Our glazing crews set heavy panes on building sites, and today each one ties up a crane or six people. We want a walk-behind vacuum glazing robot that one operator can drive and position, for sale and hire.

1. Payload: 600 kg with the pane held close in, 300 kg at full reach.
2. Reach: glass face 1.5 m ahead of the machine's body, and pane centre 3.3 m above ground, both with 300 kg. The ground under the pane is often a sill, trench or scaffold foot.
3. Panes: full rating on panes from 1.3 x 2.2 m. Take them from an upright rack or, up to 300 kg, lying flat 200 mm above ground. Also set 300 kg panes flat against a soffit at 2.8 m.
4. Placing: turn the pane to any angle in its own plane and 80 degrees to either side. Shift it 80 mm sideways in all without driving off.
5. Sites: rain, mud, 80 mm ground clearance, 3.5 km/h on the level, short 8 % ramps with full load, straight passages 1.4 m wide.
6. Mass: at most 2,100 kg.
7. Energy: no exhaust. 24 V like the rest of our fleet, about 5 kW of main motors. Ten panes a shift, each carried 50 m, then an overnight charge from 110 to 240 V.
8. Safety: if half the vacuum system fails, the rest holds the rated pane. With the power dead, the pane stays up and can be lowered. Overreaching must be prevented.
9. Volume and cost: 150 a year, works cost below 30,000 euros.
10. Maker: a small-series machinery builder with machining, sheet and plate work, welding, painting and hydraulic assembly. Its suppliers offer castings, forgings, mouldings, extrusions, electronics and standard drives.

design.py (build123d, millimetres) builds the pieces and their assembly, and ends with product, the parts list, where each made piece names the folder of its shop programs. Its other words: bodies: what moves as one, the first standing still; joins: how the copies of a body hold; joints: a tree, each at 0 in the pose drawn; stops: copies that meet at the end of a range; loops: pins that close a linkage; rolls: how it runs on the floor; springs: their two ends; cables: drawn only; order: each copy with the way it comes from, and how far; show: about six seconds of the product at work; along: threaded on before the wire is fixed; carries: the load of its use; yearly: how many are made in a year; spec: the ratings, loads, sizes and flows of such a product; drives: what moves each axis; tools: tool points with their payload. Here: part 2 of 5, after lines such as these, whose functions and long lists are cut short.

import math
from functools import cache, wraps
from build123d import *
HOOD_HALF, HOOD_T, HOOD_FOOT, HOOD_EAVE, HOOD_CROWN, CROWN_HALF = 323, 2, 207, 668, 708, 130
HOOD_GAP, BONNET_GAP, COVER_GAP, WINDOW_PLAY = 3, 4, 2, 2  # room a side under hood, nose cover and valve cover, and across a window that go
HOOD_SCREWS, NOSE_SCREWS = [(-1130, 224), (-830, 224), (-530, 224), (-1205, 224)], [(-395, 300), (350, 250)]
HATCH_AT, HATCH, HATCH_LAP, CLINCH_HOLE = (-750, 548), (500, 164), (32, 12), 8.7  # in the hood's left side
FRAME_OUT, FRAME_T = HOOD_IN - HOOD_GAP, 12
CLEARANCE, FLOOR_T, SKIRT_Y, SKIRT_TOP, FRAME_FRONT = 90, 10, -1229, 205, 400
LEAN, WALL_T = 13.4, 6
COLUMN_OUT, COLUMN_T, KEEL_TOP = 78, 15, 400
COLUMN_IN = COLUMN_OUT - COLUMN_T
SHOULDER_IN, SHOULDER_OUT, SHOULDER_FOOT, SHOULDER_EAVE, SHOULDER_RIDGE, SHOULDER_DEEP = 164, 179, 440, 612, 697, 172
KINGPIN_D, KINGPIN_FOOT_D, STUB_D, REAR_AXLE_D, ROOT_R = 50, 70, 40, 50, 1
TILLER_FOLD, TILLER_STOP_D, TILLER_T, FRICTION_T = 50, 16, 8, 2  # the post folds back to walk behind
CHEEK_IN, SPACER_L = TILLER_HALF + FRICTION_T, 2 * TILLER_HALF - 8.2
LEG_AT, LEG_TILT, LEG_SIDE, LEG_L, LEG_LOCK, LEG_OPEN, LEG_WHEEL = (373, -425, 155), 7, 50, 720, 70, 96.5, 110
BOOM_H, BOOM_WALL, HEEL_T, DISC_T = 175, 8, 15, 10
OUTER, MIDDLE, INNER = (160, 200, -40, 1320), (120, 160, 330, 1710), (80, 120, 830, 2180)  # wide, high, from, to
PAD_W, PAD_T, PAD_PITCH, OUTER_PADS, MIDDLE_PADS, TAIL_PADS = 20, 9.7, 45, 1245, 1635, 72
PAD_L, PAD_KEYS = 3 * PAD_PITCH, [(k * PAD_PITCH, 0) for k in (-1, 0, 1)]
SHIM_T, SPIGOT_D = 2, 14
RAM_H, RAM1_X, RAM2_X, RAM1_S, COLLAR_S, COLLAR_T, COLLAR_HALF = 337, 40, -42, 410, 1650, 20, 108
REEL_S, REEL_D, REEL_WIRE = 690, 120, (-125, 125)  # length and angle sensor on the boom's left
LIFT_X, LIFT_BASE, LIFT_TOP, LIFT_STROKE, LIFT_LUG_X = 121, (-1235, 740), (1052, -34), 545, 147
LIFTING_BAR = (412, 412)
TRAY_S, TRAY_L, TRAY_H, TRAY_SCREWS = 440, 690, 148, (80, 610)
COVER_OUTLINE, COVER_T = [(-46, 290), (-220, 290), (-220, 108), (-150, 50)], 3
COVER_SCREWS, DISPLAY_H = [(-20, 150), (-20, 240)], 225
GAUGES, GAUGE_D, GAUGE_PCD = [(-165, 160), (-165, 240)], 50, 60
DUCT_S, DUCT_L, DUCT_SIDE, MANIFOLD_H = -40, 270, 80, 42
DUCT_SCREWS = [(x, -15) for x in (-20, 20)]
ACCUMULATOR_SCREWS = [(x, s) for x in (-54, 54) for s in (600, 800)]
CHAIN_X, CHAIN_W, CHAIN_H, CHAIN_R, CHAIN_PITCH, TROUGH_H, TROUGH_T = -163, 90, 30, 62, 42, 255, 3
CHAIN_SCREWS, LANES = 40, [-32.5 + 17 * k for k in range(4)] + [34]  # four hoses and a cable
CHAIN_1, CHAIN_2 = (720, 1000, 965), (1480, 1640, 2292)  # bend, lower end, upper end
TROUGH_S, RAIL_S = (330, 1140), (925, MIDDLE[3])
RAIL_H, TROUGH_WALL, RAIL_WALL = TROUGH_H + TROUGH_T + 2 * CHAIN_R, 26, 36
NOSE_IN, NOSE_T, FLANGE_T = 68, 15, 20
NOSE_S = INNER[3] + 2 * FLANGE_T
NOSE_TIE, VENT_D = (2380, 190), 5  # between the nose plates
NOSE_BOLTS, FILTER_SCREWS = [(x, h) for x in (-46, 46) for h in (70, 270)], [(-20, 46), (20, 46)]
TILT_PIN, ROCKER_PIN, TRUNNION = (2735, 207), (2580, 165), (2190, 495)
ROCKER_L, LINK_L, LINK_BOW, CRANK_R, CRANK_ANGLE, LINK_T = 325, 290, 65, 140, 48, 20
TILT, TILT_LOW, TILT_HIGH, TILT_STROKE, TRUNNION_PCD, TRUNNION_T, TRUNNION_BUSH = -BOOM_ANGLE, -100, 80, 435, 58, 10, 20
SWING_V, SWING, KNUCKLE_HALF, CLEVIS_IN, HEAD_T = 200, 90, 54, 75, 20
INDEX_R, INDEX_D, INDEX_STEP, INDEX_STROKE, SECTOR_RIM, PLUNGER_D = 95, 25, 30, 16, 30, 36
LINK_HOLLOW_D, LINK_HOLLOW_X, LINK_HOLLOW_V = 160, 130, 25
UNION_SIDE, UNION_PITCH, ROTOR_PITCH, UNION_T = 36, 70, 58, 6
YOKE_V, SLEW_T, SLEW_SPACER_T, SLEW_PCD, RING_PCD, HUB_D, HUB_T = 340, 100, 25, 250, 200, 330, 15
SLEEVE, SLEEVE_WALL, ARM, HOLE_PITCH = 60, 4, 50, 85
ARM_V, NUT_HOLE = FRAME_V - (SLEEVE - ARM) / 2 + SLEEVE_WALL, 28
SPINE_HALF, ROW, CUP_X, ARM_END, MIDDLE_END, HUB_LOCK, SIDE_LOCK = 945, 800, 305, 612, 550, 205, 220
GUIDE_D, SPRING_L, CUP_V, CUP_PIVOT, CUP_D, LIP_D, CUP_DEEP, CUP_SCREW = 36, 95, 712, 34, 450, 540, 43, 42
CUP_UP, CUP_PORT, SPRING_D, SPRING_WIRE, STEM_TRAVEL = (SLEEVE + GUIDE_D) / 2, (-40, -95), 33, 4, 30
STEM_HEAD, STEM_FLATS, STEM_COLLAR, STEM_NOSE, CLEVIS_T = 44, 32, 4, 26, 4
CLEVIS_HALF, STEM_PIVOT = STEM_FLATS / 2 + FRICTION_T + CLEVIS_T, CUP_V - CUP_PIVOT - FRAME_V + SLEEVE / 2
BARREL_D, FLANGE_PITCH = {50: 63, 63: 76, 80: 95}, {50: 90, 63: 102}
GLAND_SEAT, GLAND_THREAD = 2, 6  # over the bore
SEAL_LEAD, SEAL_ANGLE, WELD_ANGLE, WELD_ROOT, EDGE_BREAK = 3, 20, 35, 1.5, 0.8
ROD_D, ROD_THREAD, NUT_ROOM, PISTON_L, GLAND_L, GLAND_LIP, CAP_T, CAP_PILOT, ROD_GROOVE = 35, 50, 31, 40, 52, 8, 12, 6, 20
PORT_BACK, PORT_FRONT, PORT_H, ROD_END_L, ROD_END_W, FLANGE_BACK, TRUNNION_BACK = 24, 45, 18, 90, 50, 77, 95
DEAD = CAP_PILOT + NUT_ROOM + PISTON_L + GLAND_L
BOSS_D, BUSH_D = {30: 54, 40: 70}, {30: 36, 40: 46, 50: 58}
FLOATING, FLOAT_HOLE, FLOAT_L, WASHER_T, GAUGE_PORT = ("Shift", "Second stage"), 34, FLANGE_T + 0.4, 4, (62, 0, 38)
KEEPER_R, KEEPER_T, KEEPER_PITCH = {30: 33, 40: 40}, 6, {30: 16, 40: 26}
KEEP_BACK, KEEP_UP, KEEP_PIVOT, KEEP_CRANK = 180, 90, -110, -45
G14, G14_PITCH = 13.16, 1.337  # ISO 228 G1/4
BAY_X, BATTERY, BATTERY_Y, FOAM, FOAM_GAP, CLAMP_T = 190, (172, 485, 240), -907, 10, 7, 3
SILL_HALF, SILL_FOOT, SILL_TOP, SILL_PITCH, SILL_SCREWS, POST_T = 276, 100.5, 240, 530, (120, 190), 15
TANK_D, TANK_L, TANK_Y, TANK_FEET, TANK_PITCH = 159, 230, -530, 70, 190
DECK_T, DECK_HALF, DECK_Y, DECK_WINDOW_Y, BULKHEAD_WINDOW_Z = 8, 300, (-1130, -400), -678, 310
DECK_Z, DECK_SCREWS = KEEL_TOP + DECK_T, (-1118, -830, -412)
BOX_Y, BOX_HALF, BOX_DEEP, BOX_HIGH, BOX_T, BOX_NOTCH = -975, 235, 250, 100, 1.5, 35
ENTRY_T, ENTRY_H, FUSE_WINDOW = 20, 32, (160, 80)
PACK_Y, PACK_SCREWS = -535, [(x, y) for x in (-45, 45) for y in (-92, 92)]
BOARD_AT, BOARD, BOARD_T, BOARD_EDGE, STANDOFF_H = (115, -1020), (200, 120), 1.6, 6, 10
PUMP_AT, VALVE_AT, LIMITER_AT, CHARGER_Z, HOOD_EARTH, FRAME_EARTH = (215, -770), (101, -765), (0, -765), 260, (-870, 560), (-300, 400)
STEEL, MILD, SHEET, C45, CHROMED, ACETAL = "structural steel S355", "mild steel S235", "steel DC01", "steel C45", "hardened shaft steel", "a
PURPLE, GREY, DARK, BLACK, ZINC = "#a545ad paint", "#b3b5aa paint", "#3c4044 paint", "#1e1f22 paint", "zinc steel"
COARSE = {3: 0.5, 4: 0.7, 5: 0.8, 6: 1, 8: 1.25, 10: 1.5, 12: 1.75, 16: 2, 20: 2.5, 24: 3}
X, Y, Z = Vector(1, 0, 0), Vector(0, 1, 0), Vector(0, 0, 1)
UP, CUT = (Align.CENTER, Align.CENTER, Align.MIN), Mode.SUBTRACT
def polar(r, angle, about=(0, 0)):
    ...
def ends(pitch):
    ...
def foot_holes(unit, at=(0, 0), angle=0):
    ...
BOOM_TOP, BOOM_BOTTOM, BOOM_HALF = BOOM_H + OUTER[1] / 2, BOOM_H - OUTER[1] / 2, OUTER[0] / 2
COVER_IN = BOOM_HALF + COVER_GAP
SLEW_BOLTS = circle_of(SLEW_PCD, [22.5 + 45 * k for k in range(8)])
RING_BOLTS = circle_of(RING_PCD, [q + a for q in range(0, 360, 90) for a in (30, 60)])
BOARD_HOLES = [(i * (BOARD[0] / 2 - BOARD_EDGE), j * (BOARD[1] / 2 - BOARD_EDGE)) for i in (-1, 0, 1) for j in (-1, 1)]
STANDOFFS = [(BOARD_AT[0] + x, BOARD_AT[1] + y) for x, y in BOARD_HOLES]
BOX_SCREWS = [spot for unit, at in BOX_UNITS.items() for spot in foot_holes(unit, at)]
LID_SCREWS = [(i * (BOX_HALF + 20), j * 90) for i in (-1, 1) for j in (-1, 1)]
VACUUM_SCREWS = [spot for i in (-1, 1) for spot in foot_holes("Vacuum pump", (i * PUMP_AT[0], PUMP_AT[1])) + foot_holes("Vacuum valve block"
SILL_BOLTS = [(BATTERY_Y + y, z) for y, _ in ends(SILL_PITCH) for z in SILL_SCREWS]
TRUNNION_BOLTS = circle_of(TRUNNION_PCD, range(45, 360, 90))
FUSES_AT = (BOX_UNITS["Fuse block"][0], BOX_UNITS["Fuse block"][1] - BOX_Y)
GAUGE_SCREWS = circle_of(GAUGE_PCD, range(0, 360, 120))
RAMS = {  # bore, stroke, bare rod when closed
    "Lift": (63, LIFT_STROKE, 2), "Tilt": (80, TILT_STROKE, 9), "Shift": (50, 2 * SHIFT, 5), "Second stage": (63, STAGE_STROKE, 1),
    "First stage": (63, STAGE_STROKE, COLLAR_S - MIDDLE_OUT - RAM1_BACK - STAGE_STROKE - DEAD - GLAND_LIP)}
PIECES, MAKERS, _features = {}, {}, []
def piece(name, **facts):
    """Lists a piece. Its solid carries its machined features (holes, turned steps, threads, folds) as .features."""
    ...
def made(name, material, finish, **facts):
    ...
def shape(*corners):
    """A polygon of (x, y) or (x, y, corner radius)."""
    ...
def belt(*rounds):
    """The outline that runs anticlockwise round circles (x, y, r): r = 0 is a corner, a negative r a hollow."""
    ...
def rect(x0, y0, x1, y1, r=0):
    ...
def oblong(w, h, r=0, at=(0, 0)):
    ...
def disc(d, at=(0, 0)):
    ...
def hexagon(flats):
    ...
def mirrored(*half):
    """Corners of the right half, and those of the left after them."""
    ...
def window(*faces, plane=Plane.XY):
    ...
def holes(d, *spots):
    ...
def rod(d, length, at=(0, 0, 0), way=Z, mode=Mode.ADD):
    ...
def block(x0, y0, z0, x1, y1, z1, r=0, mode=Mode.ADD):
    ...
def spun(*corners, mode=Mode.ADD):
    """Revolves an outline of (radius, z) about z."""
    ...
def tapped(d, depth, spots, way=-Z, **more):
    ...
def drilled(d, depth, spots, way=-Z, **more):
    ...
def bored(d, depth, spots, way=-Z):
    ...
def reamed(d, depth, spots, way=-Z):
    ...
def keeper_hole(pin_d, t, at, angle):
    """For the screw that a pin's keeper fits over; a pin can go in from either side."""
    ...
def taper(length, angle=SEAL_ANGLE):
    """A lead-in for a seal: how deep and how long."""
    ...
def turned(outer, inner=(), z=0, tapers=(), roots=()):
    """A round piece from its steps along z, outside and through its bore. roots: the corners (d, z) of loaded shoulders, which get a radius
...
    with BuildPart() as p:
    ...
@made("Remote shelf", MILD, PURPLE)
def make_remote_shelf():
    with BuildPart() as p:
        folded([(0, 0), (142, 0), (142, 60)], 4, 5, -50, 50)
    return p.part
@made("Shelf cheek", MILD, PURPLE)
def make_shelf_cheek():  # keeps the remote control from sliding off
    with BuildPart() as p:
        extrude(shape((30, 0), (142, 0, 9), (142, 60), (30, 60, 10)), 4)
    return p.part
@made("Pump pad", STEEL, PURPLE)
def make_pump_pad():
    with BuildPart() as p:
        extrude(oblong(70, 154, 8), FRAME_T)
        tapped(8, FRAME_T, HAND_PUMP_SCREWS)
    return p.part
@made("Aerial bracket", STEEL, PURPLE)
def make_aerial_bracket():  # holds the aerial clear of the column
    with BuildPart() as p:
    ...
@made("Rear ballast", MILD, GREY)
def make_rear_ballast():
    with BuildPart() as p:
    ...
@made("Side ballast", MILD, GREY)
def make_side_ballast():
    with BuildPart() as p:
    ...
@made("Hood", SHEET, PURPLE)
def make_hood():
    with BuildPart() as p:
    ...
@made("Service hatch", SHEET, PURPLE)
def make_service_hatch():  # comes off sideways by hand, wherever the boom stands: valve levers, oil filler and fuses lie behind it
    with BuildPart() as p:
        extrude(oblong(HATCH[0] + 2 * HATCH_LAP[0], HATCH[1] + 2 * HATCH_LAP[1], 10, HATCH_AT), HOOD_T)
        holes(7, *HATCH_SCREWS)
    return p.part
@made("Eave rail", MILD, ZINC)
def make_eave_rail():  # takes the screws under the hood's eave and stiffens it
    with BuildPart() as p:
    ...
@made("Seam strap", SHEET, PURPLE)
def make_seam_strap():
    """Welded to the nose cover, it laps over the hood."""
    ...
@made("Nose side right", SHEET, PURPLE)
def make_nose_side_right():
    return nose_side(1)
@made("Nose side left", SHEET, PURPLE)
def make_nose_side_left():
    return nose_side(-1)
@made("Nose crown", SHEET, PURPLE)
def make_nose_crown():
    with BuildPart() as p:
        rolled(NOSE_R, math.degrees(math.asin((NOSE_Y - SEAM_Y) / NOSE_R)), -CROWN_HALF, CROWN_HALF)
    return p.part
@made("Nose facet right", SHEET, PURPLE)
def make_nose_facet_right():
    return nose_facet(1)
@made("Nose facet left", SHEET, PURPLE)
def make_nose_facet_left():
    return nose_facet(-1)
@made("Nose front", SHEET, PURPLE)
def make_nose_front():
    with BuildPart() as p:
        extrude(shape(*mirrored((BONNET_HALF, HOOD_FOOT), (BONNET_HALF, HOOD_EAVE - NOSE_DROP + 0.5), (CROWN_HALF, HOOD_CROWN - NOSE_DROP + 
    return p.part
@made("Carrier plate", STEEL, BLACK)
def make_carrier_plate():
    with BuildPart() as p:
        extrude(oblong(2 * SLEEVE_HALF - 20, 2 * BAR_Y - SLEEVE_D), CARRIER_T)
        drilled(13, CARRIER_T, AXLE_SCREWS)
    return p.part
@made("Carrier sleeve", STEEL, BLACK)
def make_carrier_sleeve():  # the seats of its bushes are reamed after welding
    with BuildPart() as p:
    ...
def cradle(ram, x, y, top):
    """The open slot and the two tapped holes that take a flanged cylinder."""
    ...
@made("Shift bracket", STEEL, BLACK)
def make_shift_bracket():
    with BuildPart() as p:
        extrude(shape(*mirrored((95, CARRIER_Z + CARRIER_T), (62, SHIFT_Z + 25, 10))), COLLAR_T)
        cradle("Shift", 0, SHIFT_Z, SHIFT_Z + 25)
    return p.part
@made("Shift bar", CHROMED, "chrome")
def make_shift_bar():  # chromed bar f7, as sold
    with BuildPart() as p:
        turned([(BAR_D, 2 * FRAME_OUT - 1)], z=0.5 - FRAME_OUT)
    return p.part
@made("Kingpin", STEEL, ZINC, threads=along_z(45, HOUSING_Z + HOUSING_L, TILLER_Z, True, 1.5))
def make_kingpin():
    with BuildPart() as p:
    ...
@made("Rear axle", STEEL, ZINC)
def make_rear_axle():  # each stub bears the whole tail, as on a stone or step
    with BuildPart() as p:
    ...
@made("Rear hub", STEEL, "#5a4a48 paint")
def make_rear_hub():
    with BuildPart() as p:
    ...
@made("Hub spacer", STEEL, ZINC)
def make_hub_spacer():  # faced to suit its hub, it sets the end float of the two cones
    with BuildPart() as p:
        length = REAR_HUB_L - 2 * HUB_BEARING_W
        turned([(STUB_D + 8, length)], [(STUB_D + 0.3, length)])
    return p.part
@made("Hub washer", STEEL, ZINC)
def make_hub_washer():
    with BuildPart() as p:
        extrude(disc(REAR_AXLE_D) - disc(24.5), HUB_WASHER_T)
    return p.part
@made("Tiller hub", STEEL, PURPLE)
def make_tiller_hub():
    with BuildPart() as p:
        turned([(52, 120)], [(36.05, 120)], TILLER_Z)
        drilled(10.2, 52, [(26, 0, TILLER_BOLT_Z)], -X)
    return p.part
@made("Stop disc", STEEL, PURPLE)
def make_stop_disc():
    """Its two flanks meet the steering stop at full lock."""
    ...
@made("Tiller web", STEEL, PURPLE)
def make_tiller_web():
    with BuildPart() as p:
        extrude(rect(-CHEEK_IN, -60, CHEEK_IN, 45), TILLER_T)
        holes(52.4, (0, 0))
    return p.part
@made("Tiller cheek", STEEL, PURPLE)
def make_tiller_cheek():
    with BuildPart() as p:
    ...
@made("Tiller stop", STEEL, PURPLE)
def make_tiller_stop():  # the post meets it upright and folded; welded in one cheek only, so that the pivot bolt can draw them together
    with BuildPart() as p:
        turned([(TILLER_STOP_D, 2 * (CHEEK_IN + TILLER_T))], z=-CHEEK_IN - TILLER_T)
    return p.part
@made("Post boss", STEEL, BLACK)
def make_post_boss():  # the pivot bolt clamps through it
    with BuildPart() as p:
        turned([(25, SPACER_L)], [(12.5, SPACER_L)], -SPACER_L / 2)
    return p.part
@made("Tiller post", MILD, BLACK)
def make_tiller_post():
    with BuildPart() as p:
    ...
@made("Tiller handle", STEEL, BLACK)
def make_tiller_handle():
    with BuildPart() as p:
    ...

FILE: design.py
@made("Handle spacer", STEEL, BLACK)
def make_handle_spacer():  # the handle's bolts clamp through it
    with BuildPart() as p:
        turned([(15, SPACER_L)], [(8.5, SPACER_L)], -SPACER_L / 2)
    return p.part


# ---------------------------------------------------------------- support legs
@made("Leg", STEEL, PURPLE)
def make_leg():
    with BuildPart() as p:
        tube(LEG_SIDE, LEG_SIDE, 5, -LEG_SIDE / 2, LEG_L)
        drilled(28.2, LEG_SIDE, [(0, LEG_SIDE / 2, 0)], -Y)
        drilled(12.2, LEG_SIDE, [(0, LEG_SIDE / 2, LEG_LOCK)], -Y)
    return p.part


@made("Leg boss", STEEL, PURPLE)
def make_leg_boss():
    with BuildPart() as p:
        turned([(28, LEG_SIDE + 1)], [(20.2, LEG_SIDE + 1)], -(LEG_SIDE + 1) / 2)
    return p.part


@made("Leg stub", STEEL, PURPLE)
def make_leg_stub():
    with BuildPart() as p:
        turned([(39.7, 25), (50, 6), (20, 41), (16, 3), (16, 23, 2)], z=-25)
    return p.part


@made("Leg ear", MILD, PURPLE)
def make_leg_ear():  # to pull the leg out by
    with BuildPart() as p:
        extrude(oblong(60, 45, 8), 4)
    return p.part


@made("Leg wheel cheek", MILD, PURPLE)
def make_leg_wheel_cheek():
    with BuildPart() as p:
        extrude(disc(LEG_WHEEL - 14) - disc(16.5), COVER_T)
    return p.part


# ---------------------------------------------------------------- under the hood
@made("Battery sill", STEEL, PURPLE)
def make_battery_sill():
    """With the hood off, the leg swung out and this unscrewed, the battery slides out under the deck."""
    with BuildPart() as p:
        extrude(rect(BATTERY_Y - SILL_HALF, SILL_FOOT, BATTERY_Y + SILL_HALF, SILL_TOP), FRAME_T)
        drilled(9, FRAME_T, SILL_BOLTS)
        tapped(6, FRAME_T, HOOD_SCREWS[:2])
    return p.part


@made("Battery clamp", MILD, PURPLE)
def make_battery_clamp():
    """Its short leg lies over the battery, its long one on the sill."""
    with BuildPart() as p:
        folded([(0, 190), (0, 0), (60, 0)], CLAMP_T, 3, -100, 100)
    return p.part


@made("Battery stop", STEEL, PURPLE)
def make_battery_stop():  # welded on the side away from the battery
    with BuildPart() as p:
        extrude(rect(-50, 0, 50, 20), FLOOR_T)
    return p.part


@made("Tank shell", MILD, DARK)
def make_tank_shell():
    with BuildPart() as p:
        pipe(TANK_D, 4, -TANK_L / 2, TANK_L / 2)
        drilled(10, 10, [(0, TANK_D / 2, z) for z in (-50, 50)], -Y)
    return p.part


@made("Tank end", MILD, DARK)
def make_tank_end():
    with BuildPart() as p:
        extrude(disc(TANK_D - 8.4), 4)
    return p.part


@made("Tank foot", MILD, DARK)
def make_tank_foot():
    with BuildPart() as p:
        extrude(oblong(TANK_PITCH + 26, 40, 4), WALL_T)
        holes(9, *ends(TANK_PITCH))
    return p.part


@made("Deck", MILD, ZINC)
def make_deck():
    with BuildPart() as p:
        extrude(rect(-DECK_HALF, DECK_Y[0], DECK_HALF, DECK_Y[1], 10), DECK_T)
        window(*[Pos(x, 0) * OPENINGS["Deck window"][0] for x in (-BAY_X, BAY_X)])
        drilled(6.6, DECK_T, [(i * (COLUMN_IN + COLUMN_T / 2), y) for i in (-1, 1) for y in DECK_SCREWS])
        tapped(8, DECK_T, [(x, PACK_Y + y) for x, y in PACK_SCREWS])
        tapped(6, DECK_T, BOX_SCREWS + VACUUM_SCREWS + foot_holes("Moment limiter", LIMITER_AT, 90) + [(x, BOX_Y + y) for x, y in LID_SCREWS])
        tapped(3, DECK_T, STANDOFFS)
    return p.part


@made("Control tray", SHEET, GREY)
def make_control_tray():
    """x runs forward. Cables enter through notches in both end walls."""
    with BuildPart() as p:
        folded([(-BOX_DEEP / 2, BOX_HIGH), (-BOX_DEEP / 2, 0), (BOX_DEEP / 2, 0), (BOX_DEEP / 2, BOX_HIGH)], BOX_T, 2, -BOX_HALF, BOX_HALF)
        window(rect(-205, BOX_NOTCH, 205, BOX_HIGH + 20, 10), plane=Plane.YZ)
        holes(6.6, *[(y - BOX_Y, -x) for x, y in BOX_SCREWS])
        holes(3.4, *[(y - BOX_Y, -x) for x, y in STANDOFFS])
    return p.part


@made("Control lid", SHEET, GREY)
def make_control_lid():
    """It overhangs the foam that shuts the tray's notches."""
    with BuildPart() as p:
        half = [(BOX_HALF + 1, BOX_HIGH + 0.5), (BOX_HALF + 1, 0), (BOX_HALF + 32, 0)]
        folded([(-x, z) for x, z in half[::-1]] + half, BOX_T, 2, -BOX_DEEP / 2 - ENTRY_T, BOX_DEEP / 2 + ENTRY_T)
        holes(6.6, *LID_SCREWS)
        window(oblong(*FUSE_WINDOW, 10, FUSES_AT))
    return p.part


@made("Driver board", "FR4", "green plastic")
def make_driver_board():
    with BuildPart() as p:
        extrude(oblong(*BOARD), BOARD_T)
        holes(3.2, *BOARD_HOLES)
    return p.part


# ---------------------------------------------------------------- boom
def pad_tracks(side):
    """A face of a sliding tube has a pad beside each of its corners, where it takes the boom's twist on the longest lever."""
    return [x for x, _ in ends(side - 4 * BOOM_WALL - PAD_W)]


def pad_spots(size, sliding, s):
    """The eight spots at s on the outside of a boom section that lie over the pads of the sliding one, each with its outward direction."""
    return [(out * (size[out.X == 0] / 2) + Z.cross(out) * aside + Z * s, out) for out in (Y, -Y, X, -X) for aside in pad_tracks(sliding[out.X != 0])]


def section(size, sliding=None, mouth_pads=None, tail_pads=False):
    """A boom section along z, with the holes for its wear pads; the tube is bought with its inside seam planed."""
    tube(*size[:2], BOOM_WALL, *size[2:])
    for spot, out in pad_spots(size, sliding, mouth_pads) if sliding else []:
        tapped(10, BOOM_WALL, [tuple(spot + Z * s) for s, _ in PAD_KEYS], -out)
    for spot, out in pad_spots(size, size, size[2] + TAIL_PADS) if tail_pads else []:
        drilled(SPIGOT_D, BOOM_WALL, [tuple(spot + Z * s) for s, _ in PAD_KEYS], -out)


@made("Outer boom", STEEL, PURPLE)
def make_outer_boom():
    """Its y points down, toward the accumulator."""
    with BuildPart() as p:
        section(OUTER, MIDDLE, OUTER_PADS)
        tapped(6, BOOM_WALL, [(-BOOM_HALF, 0, s) for s, _ in foot_holes("Boom sensor", (REEL_S, 0))], X)
        tapped(8, BOOM_WALL, [(x, -OUTER[1] / 2, s) for x, s in DUCT_SCREWS], Y)
        tapped(8, BOOM_WALL, [(x, OUTER[1] / 2, s) for x, s in ACCUMULATOR_SCREWS], -Y)
        tapped(6, BOOM_WALL, [(BOOM_HALF, BOOM_H - TRAY_H - 62, TRAY_S + s) for s in TRAY_SCREWS], -X)
        for i in (1, -1):
            tapped(6, BOOM_WALL, [(i * BOOM_HALF, BOOM_H - h, s) for s, h in COVER_SCREWS], -i * X)
    return p.part


@made("Middle boom", STEEL, GREY)
def make_middle_boom():
    with BuildPart() as p:
        section(MIDDLE, INNER, MIDDLE_PADS, True)
    return p.part


@made("Inner boom", STEEL, GREY)
def make_inner_boom():
    with BuildPart() as p:
        section(INNER, tail_pads=True)
    return p.part


@made("Heel plate", STEEL, PURPLE)
def make_heel_plate():
    with BuildPart() as p:
        extrude(belt((0, 0, 75), (160, -17, -70), (430, 53, 0), (430, 225, 0), (500, BOOM_TOP, 0), (*LIFTING_BAR, 35), (300, 330, -40), (60, 290, 0), (20, 110, 0)), HEEL_T)
        holes(35.3, LIFTING_BAR)
        reamed(40, HEEL_T, [(0, 0)])
        reamed(30, HEEL_T, [(RAM1_S, RAM_H)])
        keeper_hole(30, HEEL_T, (RAM1_S, RAM_H), KEEP_BACK)
        drilled(10, HEEL_T, [polar(KEEPER_R[40], KEEP_PIVOT)])  # room for the tip of the keeper's screw in the heel disc
    return p.part


@made("Heel disc", STEEL, PURPLE)
def make_heel_disc():
    with BuildPart() as p:
        extrude(disc(130), DISC_T)
        reamed(40, DISC_T, [(0, 0)])
        keeper_hole(40, DISC_T, (0, 0), KEEP_PIVOT)
    return p.part


@made("Lifting bar", STEEL, PURPLE)
def make_lifting_bar():
    with BuildPart() as p:
        turned([(35, 2 * (BOOM_HALF + HEEL_T))], z=-BOOM_HALF - HEEL_T)
    return p.part


@made("Boom end", STEEL, PURPLE)
def make_boom_end():
    with BuildPart() as p:
        extrude(oblong(OUTER[0] - 4, OUTER[1] - 4, 2 * BOOM_WALL - 2), WALL_T)
        tapped(6, WALL_T, foot_holes("Sequence valve"))
    return p.part


@made("Lift lug", STEEL, PURPLE)
def make_lift_lug():
    with BuildPart() as p:
        extrude(belt((*LIFT_TOP, 42), (1130, BOOM_BOTTOM, 0), (1130, 125, 0), (810, 125, 0), (810, 55, 0), (940, -45, -60)), HEEL_T)
        reamed(40, HEEL_T, [LIFT_TOP])
    return p.part


@made("Lift ear", STEEL, PURPLE)
def make_lift_ear():
    with BuildPart() as p:
        extrude(belt((*LIFT_TOP, 42), (LIFT_TOP[0] + 48, 35, 0), (LIFT_TOP[0] - 48, 35, 0)), HEEL_T)
        reamed(40, HEEL_T, [LIFT_TOP])
        keeper_hole(40, HEEL_T, LIFT_TOP, KEEP_UP)
    return p.part


@made("Lift bridge", STEEL, PURPLE)
def make_lift_bridge():
    with BuildPart() as p:
        extrude(oblong(LIFT_LUG_X - BOOM_HALF - HEEL_T, 90), HEEL_T)
    return p.part


@made("Mouth cheek", STEEL, PURPLE)
def make_mouth_cheek():
    with BuildPart() as p:
        extrude(shape((1150, BOOM_BOTTOM - 10, 15), (OUTER[3], BOOM_BOTTOM - 10), (OUTER[3], BOOM_TOP + 10), (1245, BOOM_TOP + 10), (1150, 220, 30)), DISC_T)
        drilled(11, DISC_T, [(OUTER_PADS + s, BOOM_H + h) for s, _ in PAD_KEYS for h in pad_tracks(MIDDLE[1])])
    return p.part


@made("Mouth strap", STEEL, PURPLE)
def make_mouth_strap():
    with BuildPart() as p:
        extrude(oblong(OUTER[0], 2 * (OUTER[3] - OUTER_PADS)), DISC_T)
        drilled(11, DISC_T, [(x, s) for s, _ in PAD_KEYS for x in pad_tracks(MIDDLE[0])])
    return p.part


@made("Trough bracket", STEEL, PURPLE)
def make_trough_bracket():
    with BuildPart() as p:
        tip = CHAIN_X - CHAIN_W / 2
        extrude(shape((-BOOM_HALF, TROUGH_H), (tip, TROUGH_H), (tip, TROUGH_H - 15, 5), (-BOOM_HALF, TROUGH_H - 60)), WALL_T)
    return p.part


def chain_channel(span, wall, *chain_ends):
    with BuildPart() as p:
        half = -CHAIN_X - COLLAR_HALF
        folded([(-half, wall), (-half, 0), (half, 0), (half, wall)], TROUGH_T, 3, *span)
        holes(6.6, *[(x, s - 20) for s in chain_ends for x, _ in ends(CHAIN_SCREWS)])
    return p.part


@made("Chain trough", MILD, PURPLE)
def make_chain_trough():
    return chain_channel(TROUGH_S, TROUGH_WALL, CHAIN_1[1])


@made("Chain rail", MILD, GREY)
def make_chain_rail():
    return chain_channel(RAIL_S, RAIL_WALL, CHAIN_1[2], CHAIN_2[1])


@made("Hose tray", SHEET, "#7d7f7c paint")
def make_hose_tray():
    with BuildPart() as p:
        folded([(0, 72), (0, 0), (40, 0), (40, 42)], HOOD_T, 2, 0, TRAY_L)
        extrude([Plane.YZ.offset(-1) * disc(6.6, (s, 62)) for s in TRAY_SCREWS], 4, mode=CUT)
    return p.part


@made("Hose duct", MILD, ZINC)
def make_hose_duct():
    with BuildPart() as p:
        tube(DUCT_SIDE, DUCT_SIDE, 2, DUCT_S, DUCT_S + DUCT_L)
        drilled(9, 2, [(x, DUCT_SIDE / 2, s) for x, s in DUCT_SCREWS], -Y)
        drilled(15, 2, [(x, -DUCT_SIDE / 2, s) for x, s in DUCT_SCREWS], Y)
    return p.part


@made("Valve cover", SHEET, PURPLE)
def make_valve_cover():
    """x runs down the back of the boom, z forward."""
    with BuildPart() as p:
        folded([(-h, s - COVER_OUTLINE[1][0]) for s, h in COVER_OUTLINE], COVER_T, 3, -COVER_IN, COVER_IN)
        extrude(oblong(52, 82, 2, (-DISPLAY_H, 0)), COVER_T, mode=CUT)
        tapped(3, COVER_T, [(-DISPLAY_H, y) for y, _ in ends(98)])
    return p.part


def cover_side():
    extrude(shape((0, COVER_OUTLINE[0][1], 6), (*COVER_OUTLINE[1], 6), (*COVER_OUTLINE[2], 6), (*COVER_OUTLINE[3], 6), (0, 125, 6)), COVER_T)
    holes(6.6, *COVER_SCREWS)


@made("Valve cover side", SHEET, PURPLE)
def make_valve_cover_side():
    with BuildPart() as p:
        cover_side()
    return p.part


@made("Gauge plate", SHEET, PURPLE)
def make_gauge_plate():  # the cover's left side, with a gauge for each vacuum circuit
    with BuildPart() as p:
        cover_side()
        holes(GAUGE_D + 1, *GAUGES)
        tapped(3, COVER_T, [(s + x, h + y) for s, h in GAUGES for x, y in GAUGE_SCREWS])
    return p.part


def collar_window():
    """It passes the largest tube of EN 10219, and is welded lying on the tube's top."""
    window(oblong(MIDDLE[0] + WINDOW_PLAY, MIDDLE[1] + WINDOW_PLAY, 2 * BOOM_WALL - 1, (0, BOOM_H - WINDOW_PLAY / 2)))


@made("Ram collar", STEEL, GREY)
def make_ram_collar():
    with BuildPart() as p:
        extrude(shape((-COLLAR_HALF, 70, 15), (85, 70, 15), (85, RAM_H + 33, 25), (-70, RAM_H + 33), (-70, RAIL_H + RAIL_WALL), (-COLLAR_HALF, RAIL_H + RAIL_WALL)), COLLAR_T)
        collar_window()
        cradle("Second stage", RAM2_X, RAM_H, RAIL_H + RAIL_WALL)
        drilled(24.5, COLLAR_T, [(RAM1_X, RAM_H)])
    return p.part


@made("Mouth collar", STEEL, GREY)
def make_mouth_collar():
    with BuildPart() as p:
        extrude(rect(-85, 70, 85, 280, 15), COLLAR_T)
        collar_window()
    return p.part


@made("Boom flange", STEEL, GREY)
def make_boom_flange():
    with BuildPart() as p:
        x, h = REEL_WIRE
        extrude(shape((-75, 30, 12), (75, 30, 12), (75, 305, 20), (0, RAM_H + 38, 25), (-75, RAM_H + 38, 25),
                      (-75, h + 25, 10), (x - 14, h + 12, 10), (x - 14, h - 12, 10), (-75, h - 25, 10)), FLANGE_T)
        drilled(6, FLANGE_T, [REEL_WIRE])  # the ear takes the end of the boom sensor's wire
        drilled(17, FLANGE_T, NOSE_BOLTS)
        holes(FLOAT_HOLE, (RAM2_X, RAM_H))
    return p.part


@made("Float sleeve", C45, ZINC)
def make_float_sleeve():  # a rod's nut clamps on it, and leaves the rod's end free to follow its slide by 2 each way
    with BuildPart() as p:
        turned([(FLOAT_HOLE - 4, FLOAT_L)], [(24.2, FLOAT_L)])
    return p.part


@made("Mouth pad", ACETAL, "black plastic")
def make_mouth_pad():  # it runs greased; the tips of three screws stand in its holes and take the drag
    with BuildPart() as p:
        extrude(oblong(PAD_L, PAD_W), PAD_T)
        drilled(10.2, PAD_T, PAD_KEYS)
    return p.part


@made("Tail pad", ACETAL, "black plastic")
def make_tail_pad():
    with BuildPart() as p:
        extrude(oblong(PAD_L, PAD_W), PAD_T)
        extrude([disc(SPIGOT_D - 0.2, spot) for spot in PAD_KEYS], PAD_T + SHIM_T + BOOM_WALL - 2)
    return p.part


# Shims of 0.5 to 4 set the play to 0.3 for the tubes as delivered, and take up wear: here all have the nominal thickness
@made("Mouth shim", SHEET, ZINC)
def make_mouth_shim():
    with BuildPart() as p:
        extrude(oblong(PAD_L, PAD_W, 3), SHIM_T)
        holes(10.5, *PAD_KEYS)
    return p.part


@made("Tail shim", SHEET, ZINC)
def make_tail_shim():
    with BuildPart() as p:
        extrude(oblong(PAD_L, PAD_W, 3), SHIM_T)
        holes(SPIGOT_D + 0.3, *PAD_KEYS)
    return p.part


@made("Eye spacer", STEEL, ZINC)
def make_eye_spacer():
    with BuildPart() as p:
        length = BOOM_HALF + RAM1_X - BOSSES["Stage eye"][1] // 2 - 1
        turned([(40, length)], [(30.3, length)])
    return p.part


# ---------------------------------------------------------------- nose and tilt linkage
@made("Nose flange", STEEL, PURPLE)
def make_nose_flange():
    with BuildPart() as p:
        extrude(rect(-NOSE_IN - NOSE_T, 30, NOSE_IN + NOSE_T, 296, 3), FLANGE_T)
        tapped(16, FLANGE_T, NOSE_BOLTS)
        tapped(8, FLANGE_T, FILTER_SCREWS)
    return p.part


@made("Nose plate", STEEL, PURPLE)
def make_nose_plate():
    with BuildPart() as p:
        extrude(belt((NOSE_S, 33, 0), (*ROCKER_PIN, 55), (*TILT_PIN, 50), (2440, 370, -60), (2258, 510, 27), (*TRUNNION, 45), (NOSE_S, 385, 0)), NOSE_T)
        reamed(30, NOSE_T, [TILT_PIN, ROCKER_PIN, TRUNNION])
        tapped(8, NOSE_T, [(TRUNNION[0] + s, TRUNNION[1] + h) for s, h in TRUNNION_BOLTS])
        for at in (TILT_PIN, ROCKER_PIN):
            keeper_hole(30, NOSE_T, at, KEEP_BACK)
    return p.part


@made("Nose tie", STEEL, PURPLE)
def make_nose_tie():  # an offcut of the inner boom's section: it keeps the nose plates from working against each other when the head is swung
    with BuildPart() as p:
        width, height = INNER[:2]
        tube(width, height, BOOM_WALL, -NOSE_IN, NOSE_IN)
        drilled(VENT_D, BOOM_WALL, [(0, -height / 2, 0)], Y)  # vent and drain
    return p.part


@made("Chain bracket", STEEL, PURPLE)
def make_chain_bracket():
    with BuildPart() as p:
        extrude(shape((-NOSE_IN - NOSE_T, -20), (-NOSE_IN - NOSE_T, 20), (CHAIN_X - CHAIN_W / 2, 20, 5), (CHAIN_X - CHAIN_W / 2, -20, 5)), WALL_T)
        holes(6.6, *[(CHAIN_X + x, 0) for x, _ in ends(CHAIN_SCREWS)])
    return p.part


@made("Trunnion pin", "alloy steel 42CrMo4", "blackened steel")
def make_trunnion_pin():
    with BuildPart() as p:
        reach = NOSE_T + TRUNNION_BUSH - 1
        turned([(29.96, reach), (TRUNNION_PCD + 20, TRUNNION_T)], z=-reach)
        drilled(9, TRUNNION_T, TRUNNION_BOLTS)
    return p.part


@made("Rocker arm", STEEL, PURPLE)
def make_rocker_arm():
    with BuildPart() as p:
        extrude(belt((0, 0, 42), (ROCKER_L, 0, 38)), LINK_T)
        holes(BOSS_D[30] + 0.4, (0, 0))
        bored(30, LINK_T, [(ROCKER_L, 0)])
        keeper_hole(30, LINK_T, (ROCKER_L, 0), KEEP_BACK)
    return p.part


@made("Link", STEEL, PURPLE)
def make_link():
    with BuildPart() as p:
        with BuildSketch():
            SlotArc(Edge.make_three_point_arc((0, 0), (LINK_L / 2, -LINK_BOW), (LINK_L, 0)), 64)
        extrude(amount=LINK_T)
        reamed(30, LINK_T, [(0, 0)])
        bored(BUSH_D[30], LINK_T, [(LINK_L, 0)])
        keeper_hole(30, LINK_T, (0, 0), KEEP_CRANK)
    return p.part


@made("Link tie", STEEL, PURPLE)
def make_link_tie():
    with BuildPart() as p:
        extrude(oblong(ROD_END_W + 2, 70), FLOOR_T)
    return p.part


@made("Knuckle cheek", STEEL, PURPLE)
def make_knuckle_cheek():
    with BuildPart() as p:
        crank, front = polar(CRANK_R, CRANK_ANGLE), SWING_V - BOSS_D[30] / 2 - 8
        extrude(belt((0, 0, 45), (100, -KNUCKLE_HALF, 0), (front, -KNUCKLE_HALF, 0), (front, KNUCKLE_HALF, 0), (105, KNUCKLE_HALF, 0), (*crank, 34)), HEAD_T)
        holes(BOSS_D[30] + 0.4, (0, 0))
        reamed(BUSH_D[30], HEAD_T, [crank])
    return p.part


def sector():
    extrude(belt((-40, -80, 4), (40, -80, 4), (*polar(INDEX_R, 90 - SWING), SECTOR_RIM), (0, 0, INDEX_R + SECTOR_RIM), (*polar(INDEX_R, 90 + SWING), SECTOR_RIM)), HEAD_T)
    holes(BOSS_D[30] + 0.4, (0, 0))


@made("Index sector", STEEL, PURPLE)
def make_index_sector():
    """Its slots are long in the radial direction, so that the plunger stays free when the load cocks the yoke."""
    with BuildPart() as p:
        sector()
        with BuildSketch():
            with PolarLocations(INDEX_R, 2 * SWING // INDEX_STEP + 1, 90 - SWING, 2 * SWING, endpoint=True):
                SlotOverall(INDEX_D + 2.4, INDEX_D + 0.4)
        extrude(amount=HEAD_T, mode=CUT)
    return p.part


@made("Stop sector", STEEL, PURPLE)
def make_stop_sector():
    with BuildPart() as p:
        sector()
        with BuildSketch():
            SlotArc(Edge.make_three_point_arc(*[polar(INDEX_R, 90 + SWING * k) for k in (-1, 0, 1)]), 20.5)
        extrude(amount=HEAD_T, mode=CUT)
    return p.part


def clevis_plate(d, pitch):
    extrude(belt((0, 0, 46), (95, YOKE_V - SWING_V - 15, 0), (95, YOKE_V - SWING_V, 0), (-95, YOKE_V - SWING_V, 0), (-95, YOKE_V - SWING_V - 15, 0)), HEAD_T)
    reamed(30, HEAD_T, [(0, 0)])
    tapped(d, HEAD_T, [(0, INDEX_R)], pitch=pitch)


@made("Upper clevis plate", STEEL, PURPLE)
def make_upper_clevis_plate():  # takes the index plunger
    with BuildPart() as p:
        clevis_plate(PLUNGER_D, 2)
        holes(LINK_HOLLOW_D, *[(i * LINK_HOLLOW_X, LINK_HOLLOW_V) for i in (-1, 1)])  # room for the links with the head tilted up and swung aside
        keeper_hole(30, HEAD_T, (0, 0), KEEP_BACK + 90)
    return p.part

@made("Lower clevis plate", STEEL, PURPLE)
def make_lower_clevis_plate():  # takes the stop screw
    with BuildPart() as p:
        clevis_plate(20, COARSE[20])
    return p.part


@made("Yoke plate", STEEL, PURPLE)
def make_yoke_plate():
    with BuildPart() as p:
        extrude(oblong(290, 320, 25), HEAD_T)
        holes(52, (0, 0))
        drilled(13, HEAD_T, SLEW_BOLTS)
        tapped(6, HEAD_T, ends(UNION_PITCH))
    return p.part


@made("Union stay", MILD, ZINC)
def make_union_stay():  # keeps the union's body from turning
    with BuildPart() as p:
        extrude(oblong(UNION_PITCH + 22, 64, 10), UNION_T)
        window(oblong(UNION_SIDE + 0.4, UNION_SIDE + 0.4, 2))
        holes(6.6, *ends(UNION_PITCH))
    return p.part


@made("Yoke rib", STEEL, PURPLE)
def make_yoke_rib():
    with BuildPart() as p:
        extrude(shape((YOKE_V, -150), (YOKE_V, 150), (YOKE_V - 12, 150), (YOKE_V - 55, 0, 30), (YOKE_V - 12, -150)), 8)
    return p.part


# ---------------------------------------------------------------- cup frame
@made("Slew spacer", STEEL, PURPLE)
def make_slew_spacer():  # keeps the middle cups' stems clear of the slewing motor when they are pressed in
    with BuildPart() as p:
        extrude(disc(250) - disc(130), SLEW_SPACER_T)
        drilled(13, SLEW_SPACER_T, RING_BOLTS)
    return p.part


@made("Hub flange", STEEL, PURPLE)
def make_hub_flange():
    with BuildPart() as p:
        extrude(disc(HUB_D), HUB_T)
        drilled(13, HUB_T, RING_BOLTS + [(40, -40), (-40, -40)])
        drilled(20, HUB_T, [(0, 0)])
        tapped(6, HUB_T, ends(ROTOR_PITCH))
    return p.part


def bar(side, wall, z0, z1, spots, wing_screw=False):
    """Square tube along z with bolt holes through it along y. A sleeve has 2 of play, and is bought with its inside seam planed;
    the nut passes its front wall, and so draws the arm tight against its back wall."""
    with BuildPart() as p:
        tube(side, side, wall, z0, z1)
        drilled(12.5, side, [(0, side / 2, z) for z in spots], -Y)
        if side == SLEEVE:
            drilled(NUT_HOLE, wall, [(0, side / 2, z) for z in spots], -Y)
        if wing_screw:
            tapped(8, wall, [(side / 2, 0, 0)], -X)
    return p.part


@made("Spine sleeve", STEEL, PURPLE)
def make_spine_sleeve():
    return bar(SLEEVE, SLEEVE_WALL, -250, 250, (-HUB_LOCK, HUB_LOCK))


@made("Side sleeve", STEEL, PURPLE)
def make_side_sleeve():
    return bar(SLEEVE, SLEEVE_WALL, SLEEVE / 2, SIDE_LOCK + 20, [SIDE_LOCK])


@made("Spine", STEEL, ZINC)
def make_spine():
    return bar(ARM, 5, -SPINE_HALF, SPINE_HALF, [i * (HUB_LOCK + HOLE_PITCH * k) for i in (1, -1) for k in range(9)])


@made("Arm sleeve", STEEL, ZINC)
def make_arm_sleeve():
    return bar(SLEEVE, SLEEVE_WALL, -45, 45, [0])


@made("Cross arm", STEEL, ZINC)
def make_cross_arm():
    return bar(ARM, 5, SLEEVE / 2, ARM_END, [CUP_X + HOLE_PITCH * k for k in range(-2, 4)])


@made("Middle arm", STEEL, ZINC)
def make_middle_arm():
    return bar(ARM, 5, SLEEVE / 2 + 5, MIDDLE_END, [CUP_X + HOLE_PITCH * k for k in range(-1, 3)])


@made("Cup sleeve", STEEL, BLACK)
def make_cup_sleeve():
    return bar(SLEEVE, SLEEVE_WALL, -30, 30, [0], wing_screw=True)


@made("Stem guide", STEEL, BLACK)
def make_stem_guide():
    with BuildPart() as p:
        turned([(GUIDE_D, SLEEVE)], [(20.1, SLEEVE)], -SLEEVE / 2)
    return p.part


@made("Cup stem", "alloy steel 42CrMo4", "blackened steel")
def make_cup_stem():
    """The friction washers bear on two milled flats; the round collar under them seats the spring."""
    with BuildPart() as p:
        head, tip = SLEEVE + SPRING_L, STEM_PIVOT + STEM_NOSE
        turned([(16, 22, 2), (13, 4), (19.95, SLEEVE + STEM_TRAVEL), (24.5, SPRING_L - STEM_TRAVEL), (STEM_HEAD, tip - head)], z=-26)
        for i in (1, -1):
            block(i * STEM_FLATS / 2, -STEM_HEAD, head + STEM_COLLAR, i * STEM_HEAD, STEM_HEAD, tip, mode=CUT)
        drilled(12.2, STEM_FLATS, [(STEM_FLATS / 2, 0, STEM_PIVOT)], -X)
    return p.part


@made("Cup spring", "spring steel", "blackened steel")
def make_cup_spring():
    with BuildPart() as p:
        extrude(disc(SPRING_D) - disc(SPRING_D - 2 * SPRING_WIRE), SPRING_L)
    return p.part


@made("Cup clevis", MILD, BLACK)
def make_cup_clevis():
    with BuildPart() as p:
        folded([(-CLEVIS_HALF, 50), (-CLEVIS_HALF, 0), (CLEVIS_HALF, 0), (CLEVIS_HALF, 50)], CLEVIS_T, 4, -65, 65)
        window(*[shape((i * 65, 22), (i * 11, 50), (i * 11, 60), (i * 70, 60), (i * 70, 22)) for i in (1, -1)], plane=Plane.YZ)
        drilled(9, CLEVIS_T, [(0, -CUP_SCREW), (0, CUP_SCREW)])
        drilled(12.2, 2 * CLEVIS_HALF, [(CLEVIS_HALF, 0, CUP_PIVOT)], -X)
    return p.part


# ---------------------------------------------------------------- pins and bosses
def pin(d, span):
    """It stands 0.5 proud of its lugs at each end, so that cap and keeper don't clamp them."""
    with BuildPart() as p:
        turned([(d - 0.04, span + 1)], z=-(span + 1) / 2)
        tapped(10, 18, [(0, 0, -(span + 1) / 2)], Z, blind=True)
        tapped(8, 16, [(x, 0, (span + 1) / 2) for x, _ in ends(KEEPER_PITCH[d])], blind=True)
    return p.part


PINS = {"Pivot pin": (40, 2 * (BOOM_HALF + HEEL_T + DISC_T)), "Lift base pin": (40, 2 * SHOULDER_OUT), "Lift top pin": (40, 2 * (LIFT_LUG_X + HEEL_T)),
        "Long pin": (30, 2 * (BOOM_HALF + HEEL_T)), "Nose pin": (30, 2 * (NOSE_IN + NOSE_T)), "Rocker pin": (30, 2 * NOSE_IN - 2), "Crank pin": (30, ROD_END_W + 2 + 2 * LINK_T)}


def pin_cap(d):
    with BuildPart() as p:
        turned([(d + 14, 6)], [(10.5, 6)])
    return p.part


def pin_keeper(d):
    """Screwed to a pin's end, its tail fits over the head of a screw in the lug: the pin can only turn in its bushes."""
    with BuildPart() as p:
        extrude(belt((0, 0, d / 2 + 7), (KEEPER_R[d], 0, 13)), KEEPER_T)
        holes(8.4, *ends(KEEPER_PITCH[d]))
        holes(13.4, (KEEPER_R[d], 0))
    return p.part


def boss(pin_d, length, socket=False):
    """A tube for two bushes, reamed after welding; a cylinder's eye has a socket for the spigot of its cap."""
    with BuildPart() as p:
        turned([(BOSS_D[pin_d], length)], [(BUSH_D[pin_d] - 0.4, length)], -length / 2)
        if socket:
            drilled(24, BOSS_D[pin_d] / 2, [(0, BOSS_D[pin_d] / 2, 0)], -Y)
        reamed(BUSH_D[pin_d], length, [(0, 0, length / 2)])
    return p.part


BOSSES = {"Pivot boss": (40, OUTER[0] - 1), "Nose boss": (30, 2 * NOSE_IN - 1), "Swing boss": (30, 2 * CLEVIS_IN - 1), "Lift eye": (40, 84), "Stage eye": (30, 2 * (BOOM_HALF - RAM1_X - 1))}


# ---------------------------------------------------------------- cylinders
def weld_bevel(bore):
    """Cap and barrel each have half of a V groove through the wall. The weld fills it, with the cap's pilot as its backing."""
    deep = (BARREL_D[bore] - bore) / 2 - WELD_ROOT
    return {(BARREL_D[bore], 0): (deep, round(deep * math.tan(math.radians(WELD_ANGLE)), 1))}


def barrel(bore, stroke):
    """Honed tube, H8. The gland's seat is wider than the piston seal and runs past the front port; tapers lead the O-ring into the seat, and the seal into the bore."""
    with BuildPart() as p:
        length, d, seat, screwed = stroke + DEAD, BARREL_D[bore], bore + GLAND_SEAT, 24
        turned([(d, length)], [(bore, length - GLAND_L), (seat, GLAND_L - screwed), (bore + GLAND_THREAD + 0.2, 4), (bore + GLAND_THREAD, screwed - 4, 1.5)],
               tapers={**weld_bevel(bore), (bore, 0): (0.5, 0.5), (bore, length - GLAND_L): (GLAND_SEAT / 2, SEAL_LEAD), (seat, length - screwed): (1.2, SEAL_LEAD)})
        drilled(10, d / 2 - 10, [(0, d / 2, z) for z in (PORT_BACK, length - PORT_FRONT)], -Y)
    return p.part


def cap(bore, spigot):
    with BuildPart() as p:
        turned([(23.8, spigot)] * bool(spigot) + [(BARREL_D[bore], CAP_T), (bore - 0.2, CAP_PILOT)], z=-CAP_T - spigot, tapers=weld_bevel(bore))
    return p.part


def gland(bore):
    """z = 0 is the end of the barrel. Grooves: O-ring outside; inside the rod seal's, and the wiper's to ISO 6195 type A, whose open rim leaves the lip free."""
    with BuildPart() as p:
        d, seat, guide = BARREL_D[bore], bore + GLAND_SEAT, ROD_D + 0.1
        turned([(42, 14), (seat - 0.1, 3), (seat - 4.7, 4), (seat - 0.1, 13), (bore + GLAND_THREAD, 15, 1.5), (bore + GLAND_THREAD - 2.4, 3), (d, GLAND_LIP)],
               [(guide, 36), (43, 8), (guide, 9), (43, 5), (40.5, 2)], -GLAND_L, tapers={(40.5, GLAND_LIP): (0.3, 0.3)})
        drilled(4, 4, [(x, 0, GLAND_LIP) for x, _ in ends((d + 43) / 2)], blind=True)  # for a pin spanner
    return p.part


def piston(bore):
    with BuildPart() as p:
        land = bore - 0.5
        turned([(land, 5), (bore - 8, 8), (land, 6), (bore - 3.1, 15), (land, 6)], [(24.05, PISTON_L)], tapers={(land, 0): taper(2), (24.05, PISTON_L): taper(2)})
    return p.part


def rod_length(ram):
    return NUT_ROOM + PISTON_L + RAMS[ram][1] + GLAND_L + GLAND_LIP + RAMS[ram][2]


def piston_rod(ram):
    """The groove takes the O-ring that seals the piston's bore; wiper and rod seal go on over the taper behind it. A floating end has a plain seat for its sleeve."""
    with BuildPart() as p:
        spigot = NUT_ROOM + PISTON_L
        tip = [(24, 23), (19.6, 5), (24, 32, 3)] if ram in FLOATING else [(19.6, 5), (24, ROD_THREAD - 5, 3)]
        turned([(24, NUT_ROOM + 2, 3), (24, ROD_GROOVE - 2), (21, 3), (24, PISTON_L - ROD_GROOVE - 3), (ROD_D, rod_length(ram) - spigot), *tip], tapers={(ROD_D, spigot): taper(SEAL_LEAD)})
    return p.part


@made("Port boss", STEEL, DARK)
def make_port_boss():
    with BuildPart() as p:
        turned([(9.8, 3), (24, PORT_H)], [(6, PORT_H + 3)], -3)
        tapped(G14, 11, [(0, 0, PORT_H)], blind=True, pitch=G14_PITCH)
    return p.part


def ram_flange(bore):
    with BuildPart() as p:
        rim, ear = BARREL_D[bore] / 2 + 9, FLANGE_PITCH[bore] / 2
        extrude(belt((0, 0, rim), (ear, 0, 12), (0, 0, rim), (-ear, 0, 12)), CAP_T)
        holes(BARREL_D[bore] + 0.4, (0, 0))
        drilled(10.5, CAP_T, ends(FLANGE_PITCH[bore]))
    return p.part


@made("Ram flange 50", STEEL, DARK)
def make_ram_flange_50():
    return ram_flange(50)


@made("Ram flange 63", STEEL, DARK)
def make_ram_flange_63():
    return ram_flange(63)


@made("Trunnion ring", STEEL, DARK)
def make_trunnion_ring():
    """The seats of its two bushes are reamed in line before it is welded on; the barrel's wall stays whole, and is their floor."""
    with BuildPart() as p:
        turned([(2 * NOSE_IN - 2, 64)], [(BARREL_D[80] + 0.2, 64)], -32)
        for i in (1, -1):
            reamed(BUSH_D[30], 24, [(i * (NOSE_IN - 1), 0, 0)], -i * X)
    return p.part


def barrel_thread(ram):
    bore, stroke, _ = RAMS[ram]
    return along_z(bore + GLAND_THREAD, stroke + DEAD, stroke + DEAD - 20, pitch=1.5)


@made("Pivot pin", CHROMED, "steel")
def make_pivot_pin():
    return pin(*PINS["Pivot pin"])


@made("Lift base pin", CHROMED, "steel")
def make_lift_base_pin():
    return pin(*PINS["Lift base pin"])


@made("Lift top pin", CHROMED, "steel")
def make_lift_top_pin():
    return pin(*PINS["Lift top pin"])


@made("Long pin", CHROMED, "steel")
def make_long_pin():
    return pin(*PINS["Long pin"])


@made("Nose pin", CHROMED, "steel")
def make_nose_pin():
    return pin(*PINS["Nose pin"])


@made("Rocker pin", "alloy steel 42CrMo4", "steel")
def make_rocker_pin():  # quenched and tempered, with a hard skin under the bushes of rod end and links
    return pin(*PINS["Rocker pin"])


@made("Crank pin", CHROMED, "steel")
def make_crank_pin():
    return pin(*PINS["Crank pin"])


@made("Pin cap 30", MILD, ZINC)
def make_pin_cap_30():
    return pin_cap(30)


@made("Pin cap 40", MILD, ZINC)
def make_pin_cap_40():
    return pin_cap(40)


@made("Pin keeper 30", STEEL, ZINC)
def make_pin_keeper_30():
    return pin_keeper(30)


@made("Pin keeper 40", STEEL, ZINC)
def make_pin_keeper_40():
    return pin_keeper(40)


@made("Pivot boss", STEEL, PURPLE)
def make_pivot_boss():
    return boss(*BOSSES["Pivot boss"])


@made("Nose boss", STEEL, PURPLE)
def make_nose_boss():
    return boss(*BOSSES["Nose boss"])


@made("Swing boss", STEEL, PURPLE)
def make_swing_boss():
    return boss(*BOSSES["Swing boss"])


@made("Lift eye", STEEL, DARK)
def make_lift_eye():
    return boss(*BOSSES["Lift eye"], socket=True)


@made("Stage eye", STEEL, DARK)
def make_stage_eye():
    return boss(*BOSSES["Stage eye"], socket=True)


@made("Lift barrel", STEEL, DARK, threads=barrel_thread("Lift"))
def make_lift_barrel():
    return barrel(*RAMS["Lift"][:2])


@made("Tilt barrel", STEEL, DARK, threads=barrel_thread("Tilt"))
def make_tilt_barrel():
    return barrel(*RAMS["Tilt"][:2])


@made("Shift barrel", STEEL, DARK, threads=barrel_thread("Shift"))
def make_shift_barrel():
    return barrel(*RAMS["Shift"][:2])


@made("Stage barrel", STEEL, DARK, threads=barrel_thread("First stage"))
def make_stage_barrel():
    return barrel(*RAMS["First stage"][:2])


@made("Lift rod", CHROMED, "chrome")
def make_lift_rod():
    return piston_rod("Lift")


@made("Tilt rod", CHROMED, "chrome")
def make_tilt_rod():
    return piston_rod("Tilt")


@made("Shift rod", CHROMED, "chrome")
def make_shift_rod():
    return piston_rod("Shift")


@made("First stage rod", CHROMED, "chrome")
def make_first_stage_rod():
    return piston_rod("First stage")


@made("Second stage rod", CHROMED, "chrome")
def make_second_stage_rod():
    return piston_rod("Second stage")


@made("Eye cap 63", STEEL, DARK)
def make_eye_cap_63():
    return cap(63, 8)


@made("Plain cap 50", STEEL, DARK)
def make_plain_cap_50():
    return cap(50, 0)


@made("Plain cap 63", STEEL, DARK)
def make_plain_cap_63():
    return cap(63, 0)


@made("Plain cap 80", STEEL, DARK)
def make_plain_cap_80():
    return cap(80, 0)


@made("Gland 50", "ductile iron", "blackened steel", threads=along_z(50 + GLAND_THREAD, -18, -3, True, 1.5))
def make_gland_50():
    return gland(50)


@made("Gland 63", "ductile iron", "blackened steel", threads=along_z(63 + GLAND_THREAD, -18, -3, True, 1.5))
def make_gland_63():
    return gland(63)


@made("Gland 80", "ductile iron", "blackened steel", threads=along_z(80 + GLAND_THREAD, -18, -3, True, 1.5))
def make_gland_80():
    return gland(80)


@made("Piston 50", C45, "steel")
def make_piston_50():
    return piston(50)


@made("Piston 63", C45, "steel")
def make_piston_63():
    return piston(63)


@made("Piston 80", C45, "steel")
def make_piston_80():
    return piston(80)


# ---------------------------------------------------------------- standard parts
SOCKET_HEAD = {3: 5.5, 4: 7, 5: 8.5, 6: 10, 8: 13, 10: 16, 12: 18}
HEX = {5: (8, 3.5, 4.7, 6.2), 8: (13, 5.3, 6.8, 9.2), 10: (16, 6.4, 8.4, 11.4), 12: (18, 7.5, 10.8, 14.4), 16: (24, 10, 14.8, 19.6), 20: (30, 12.5, 18, 24), 24: (36, 15, 21.5, 28.7)}  # flats, head, nut, lock nut
WASHER = {20: (21, 37, 3), 24: (25, 44, WASHER_T)}
STANDARDS = {"Cap screw": "ISO4762", "Button screw": "ISO7380", "Hex bolt": "ISO4017", "Set screw": "ISO4026", "Stud": "ROD", "Nut": "ISO4032", "Lock nut": "ISO7040", "Washer": "ISO7089"}


def standard(kind, d, length=None):
    name = f"{kind} M{d}" + (f"x{length}" if length else "")
    if name not in PIECES:
        @piece(name, bought=name.replace(kind, STANDARDS[kind]))
        def make_standard():
            with BuildPart() as p:
                if length:
                    rod(d, length, way=-Z)
                if kind == "Hex bolt":
                    extrude(hexagon(HEX[d][0]), HEX[d][1])
                elif kind == "Cap screw":
                    rod(SOCKET_HEAD[d], d)
                    extrude(Pos(0, 0, d / 2) * hexagon(0.8 * d), d, mode=CUT)
                elif kind == "Button screw":
                    spun((0, 0), (0.875 * d, 0), (0.875 * d, 0.1 * d), (0.4 * d, 0.55 * d), (0, 0.55 * d))
                elif kind in ("Nut", "Lock nut"):
                    extrude(hexagon(HEX[d][0]), HEX[d][2])
                    rod(0.9 * HEX[d][0], HEX[d][2 if kind == "Nut" else 3])
                    holes(d, (0, 0))
                elif kind == "Washer":
                    extrude(disc(WASHER[d][1]) - disc(WASHER[d][0]), WASHER[d][2])
            return p.part
    return name


@piece("Clinch nut M6", bought="CLINCH M6")
def make_clinch_nut():
    with BuildPart() as p:
        rod(11, 4)
        rod(CLINCH_HOLE, 0.9, way=-Z)
        holes(6, (0, 0))
    return p.part

def wing_screw(d, length):
    name = f"Wing screw M{d}x{length}"
    if name not in PIECES:
        @piece(name, bought=f"wing screw DIN 316 M{d}x{length}", material=MILD, finish="blackened steel", threads=along_z(d, 0, -length, True))
        def make_wing_screw():
            with BuildPart() as p:
                rod(d, length, way=-Z)
                rod(2 * d, d)
                extrude(Plane.XZ * shape(*mirrored((0.8 * d, 1), (2.5 * d, 1.4 * d, d / 2), (2.1 * d, 2.6 * d, d / 2), (0.5 * d, d - 1))), 0.2 * d, both=True)
            return p.part
    return name


def ring(name, sold_as, material, finish, inside, outside, length, slit=0, **facts):
    """A bought bush or seal, standing on z = 0."""
    if name not in PIECES:
        @piece(name, bought=sold_as, material=material, finish=finish, **facts)
        def make_ring():
            with BuildPart() as p:
                extrude(disc(outside) - disc(inside), length)
                if slit:
                    window(rect(0, -slit / 2, outside, slit / 2))
            return p.part
    return name


def bush(d, length):
    return ring(f"Bush {d}x{length}", f"graphite-plugged bronze bush ISO 4379 {d}x{BUSH_D[d]}x{length}", "phosphor bronze", "bronze", d + 0.05, BUSH_D[d] + 0.06, length)


def friction_washer(d):
    return ring(f"Friction washer {d}", f"friction washer 12 x {d} x {FRICTION_T}, rubber-bonded cork", "cork", "#6a5238 rubber", 12.5, d, FRICTION_T)


def cover_spacer(t):
    # Stuck on round a cover's screw, and picked from 1 to 6 thick to suit the weldment: here all have the nominal thickness
    return ring(f"Cover spacer {t}", f"self-adhesive nylon spacer 6.4 x 22 x {t}", "PA6", "black plastic", 6.4, 22, t)


def bearing(sold_as, inside, outside, race):
    """The two rings, parted along a race of (radius, z); the rolling elements are drawn with the inner one."""
    names = [f"{which} ring {sold_as.split()[-1]}" for which in ("Inner", "Outer")]
    for name, r, gap in zip(names, (inside / 2, outside / 2), (0, 0.04)):
        @piece(name, bought=sold_as, material="bearing steel 100Cr6", finish="steel")
        def make_ring(r=r, gap=gap):
            with BuildPart() as p:
                spun((r, 0), *[(radius + gap, z) for radius, z in race], (r, race[-1][1], ROOT_R + 0.2))
            return p.part
    return names


def o_ring(inside, cord):
    name = f"O-ring {inside}x{cord}"
    if name not in PIECES:
        @piece(name, bought=f"ORING {inside}x{cord}", material="rubber NBR")
        def make_o_ring():
            with BuildPart() as p:
                Torus((inside + cord) / 2, cord / 2)
            return p.part
    return name


@piece("Wiper", bought="wiper ring 35 x 43 x 5 / 7, ISO 6195 type A", material="rubber NBR", finish="black rubber")
def make_wiper():
    with BuildPart() as p:
        r = ROD_D / 2
        spun((r + 0.6, 0), (r + 4, 0), (r + 4, 4.8), (r + 2.2, 4.8), (r + 0.5, 6.8), (r - 0.3, 6.8), (r + 0.6, 3.5))
    return p.part


def edging(opening):
    """It lines an opening, with its lip under the plate."""
    name, (face, t) = f"{opening} edging", OPENINGS[opening]
    if name not in PIECES:
        @piece(name, bought=f"self-adhesive edge strip for {t} mm plate", material="rubber EPDM", finish="black rubber")
        def make_edging():
            with BuildPart() as p:
                clear, lip = (Face(face.outer_wire().offset_2d(by)) for by in (-2, 5))
                extrude(face - clear, t, Z)
                extrude(lip - clear, 2, -Z)
            return p.part
    return name
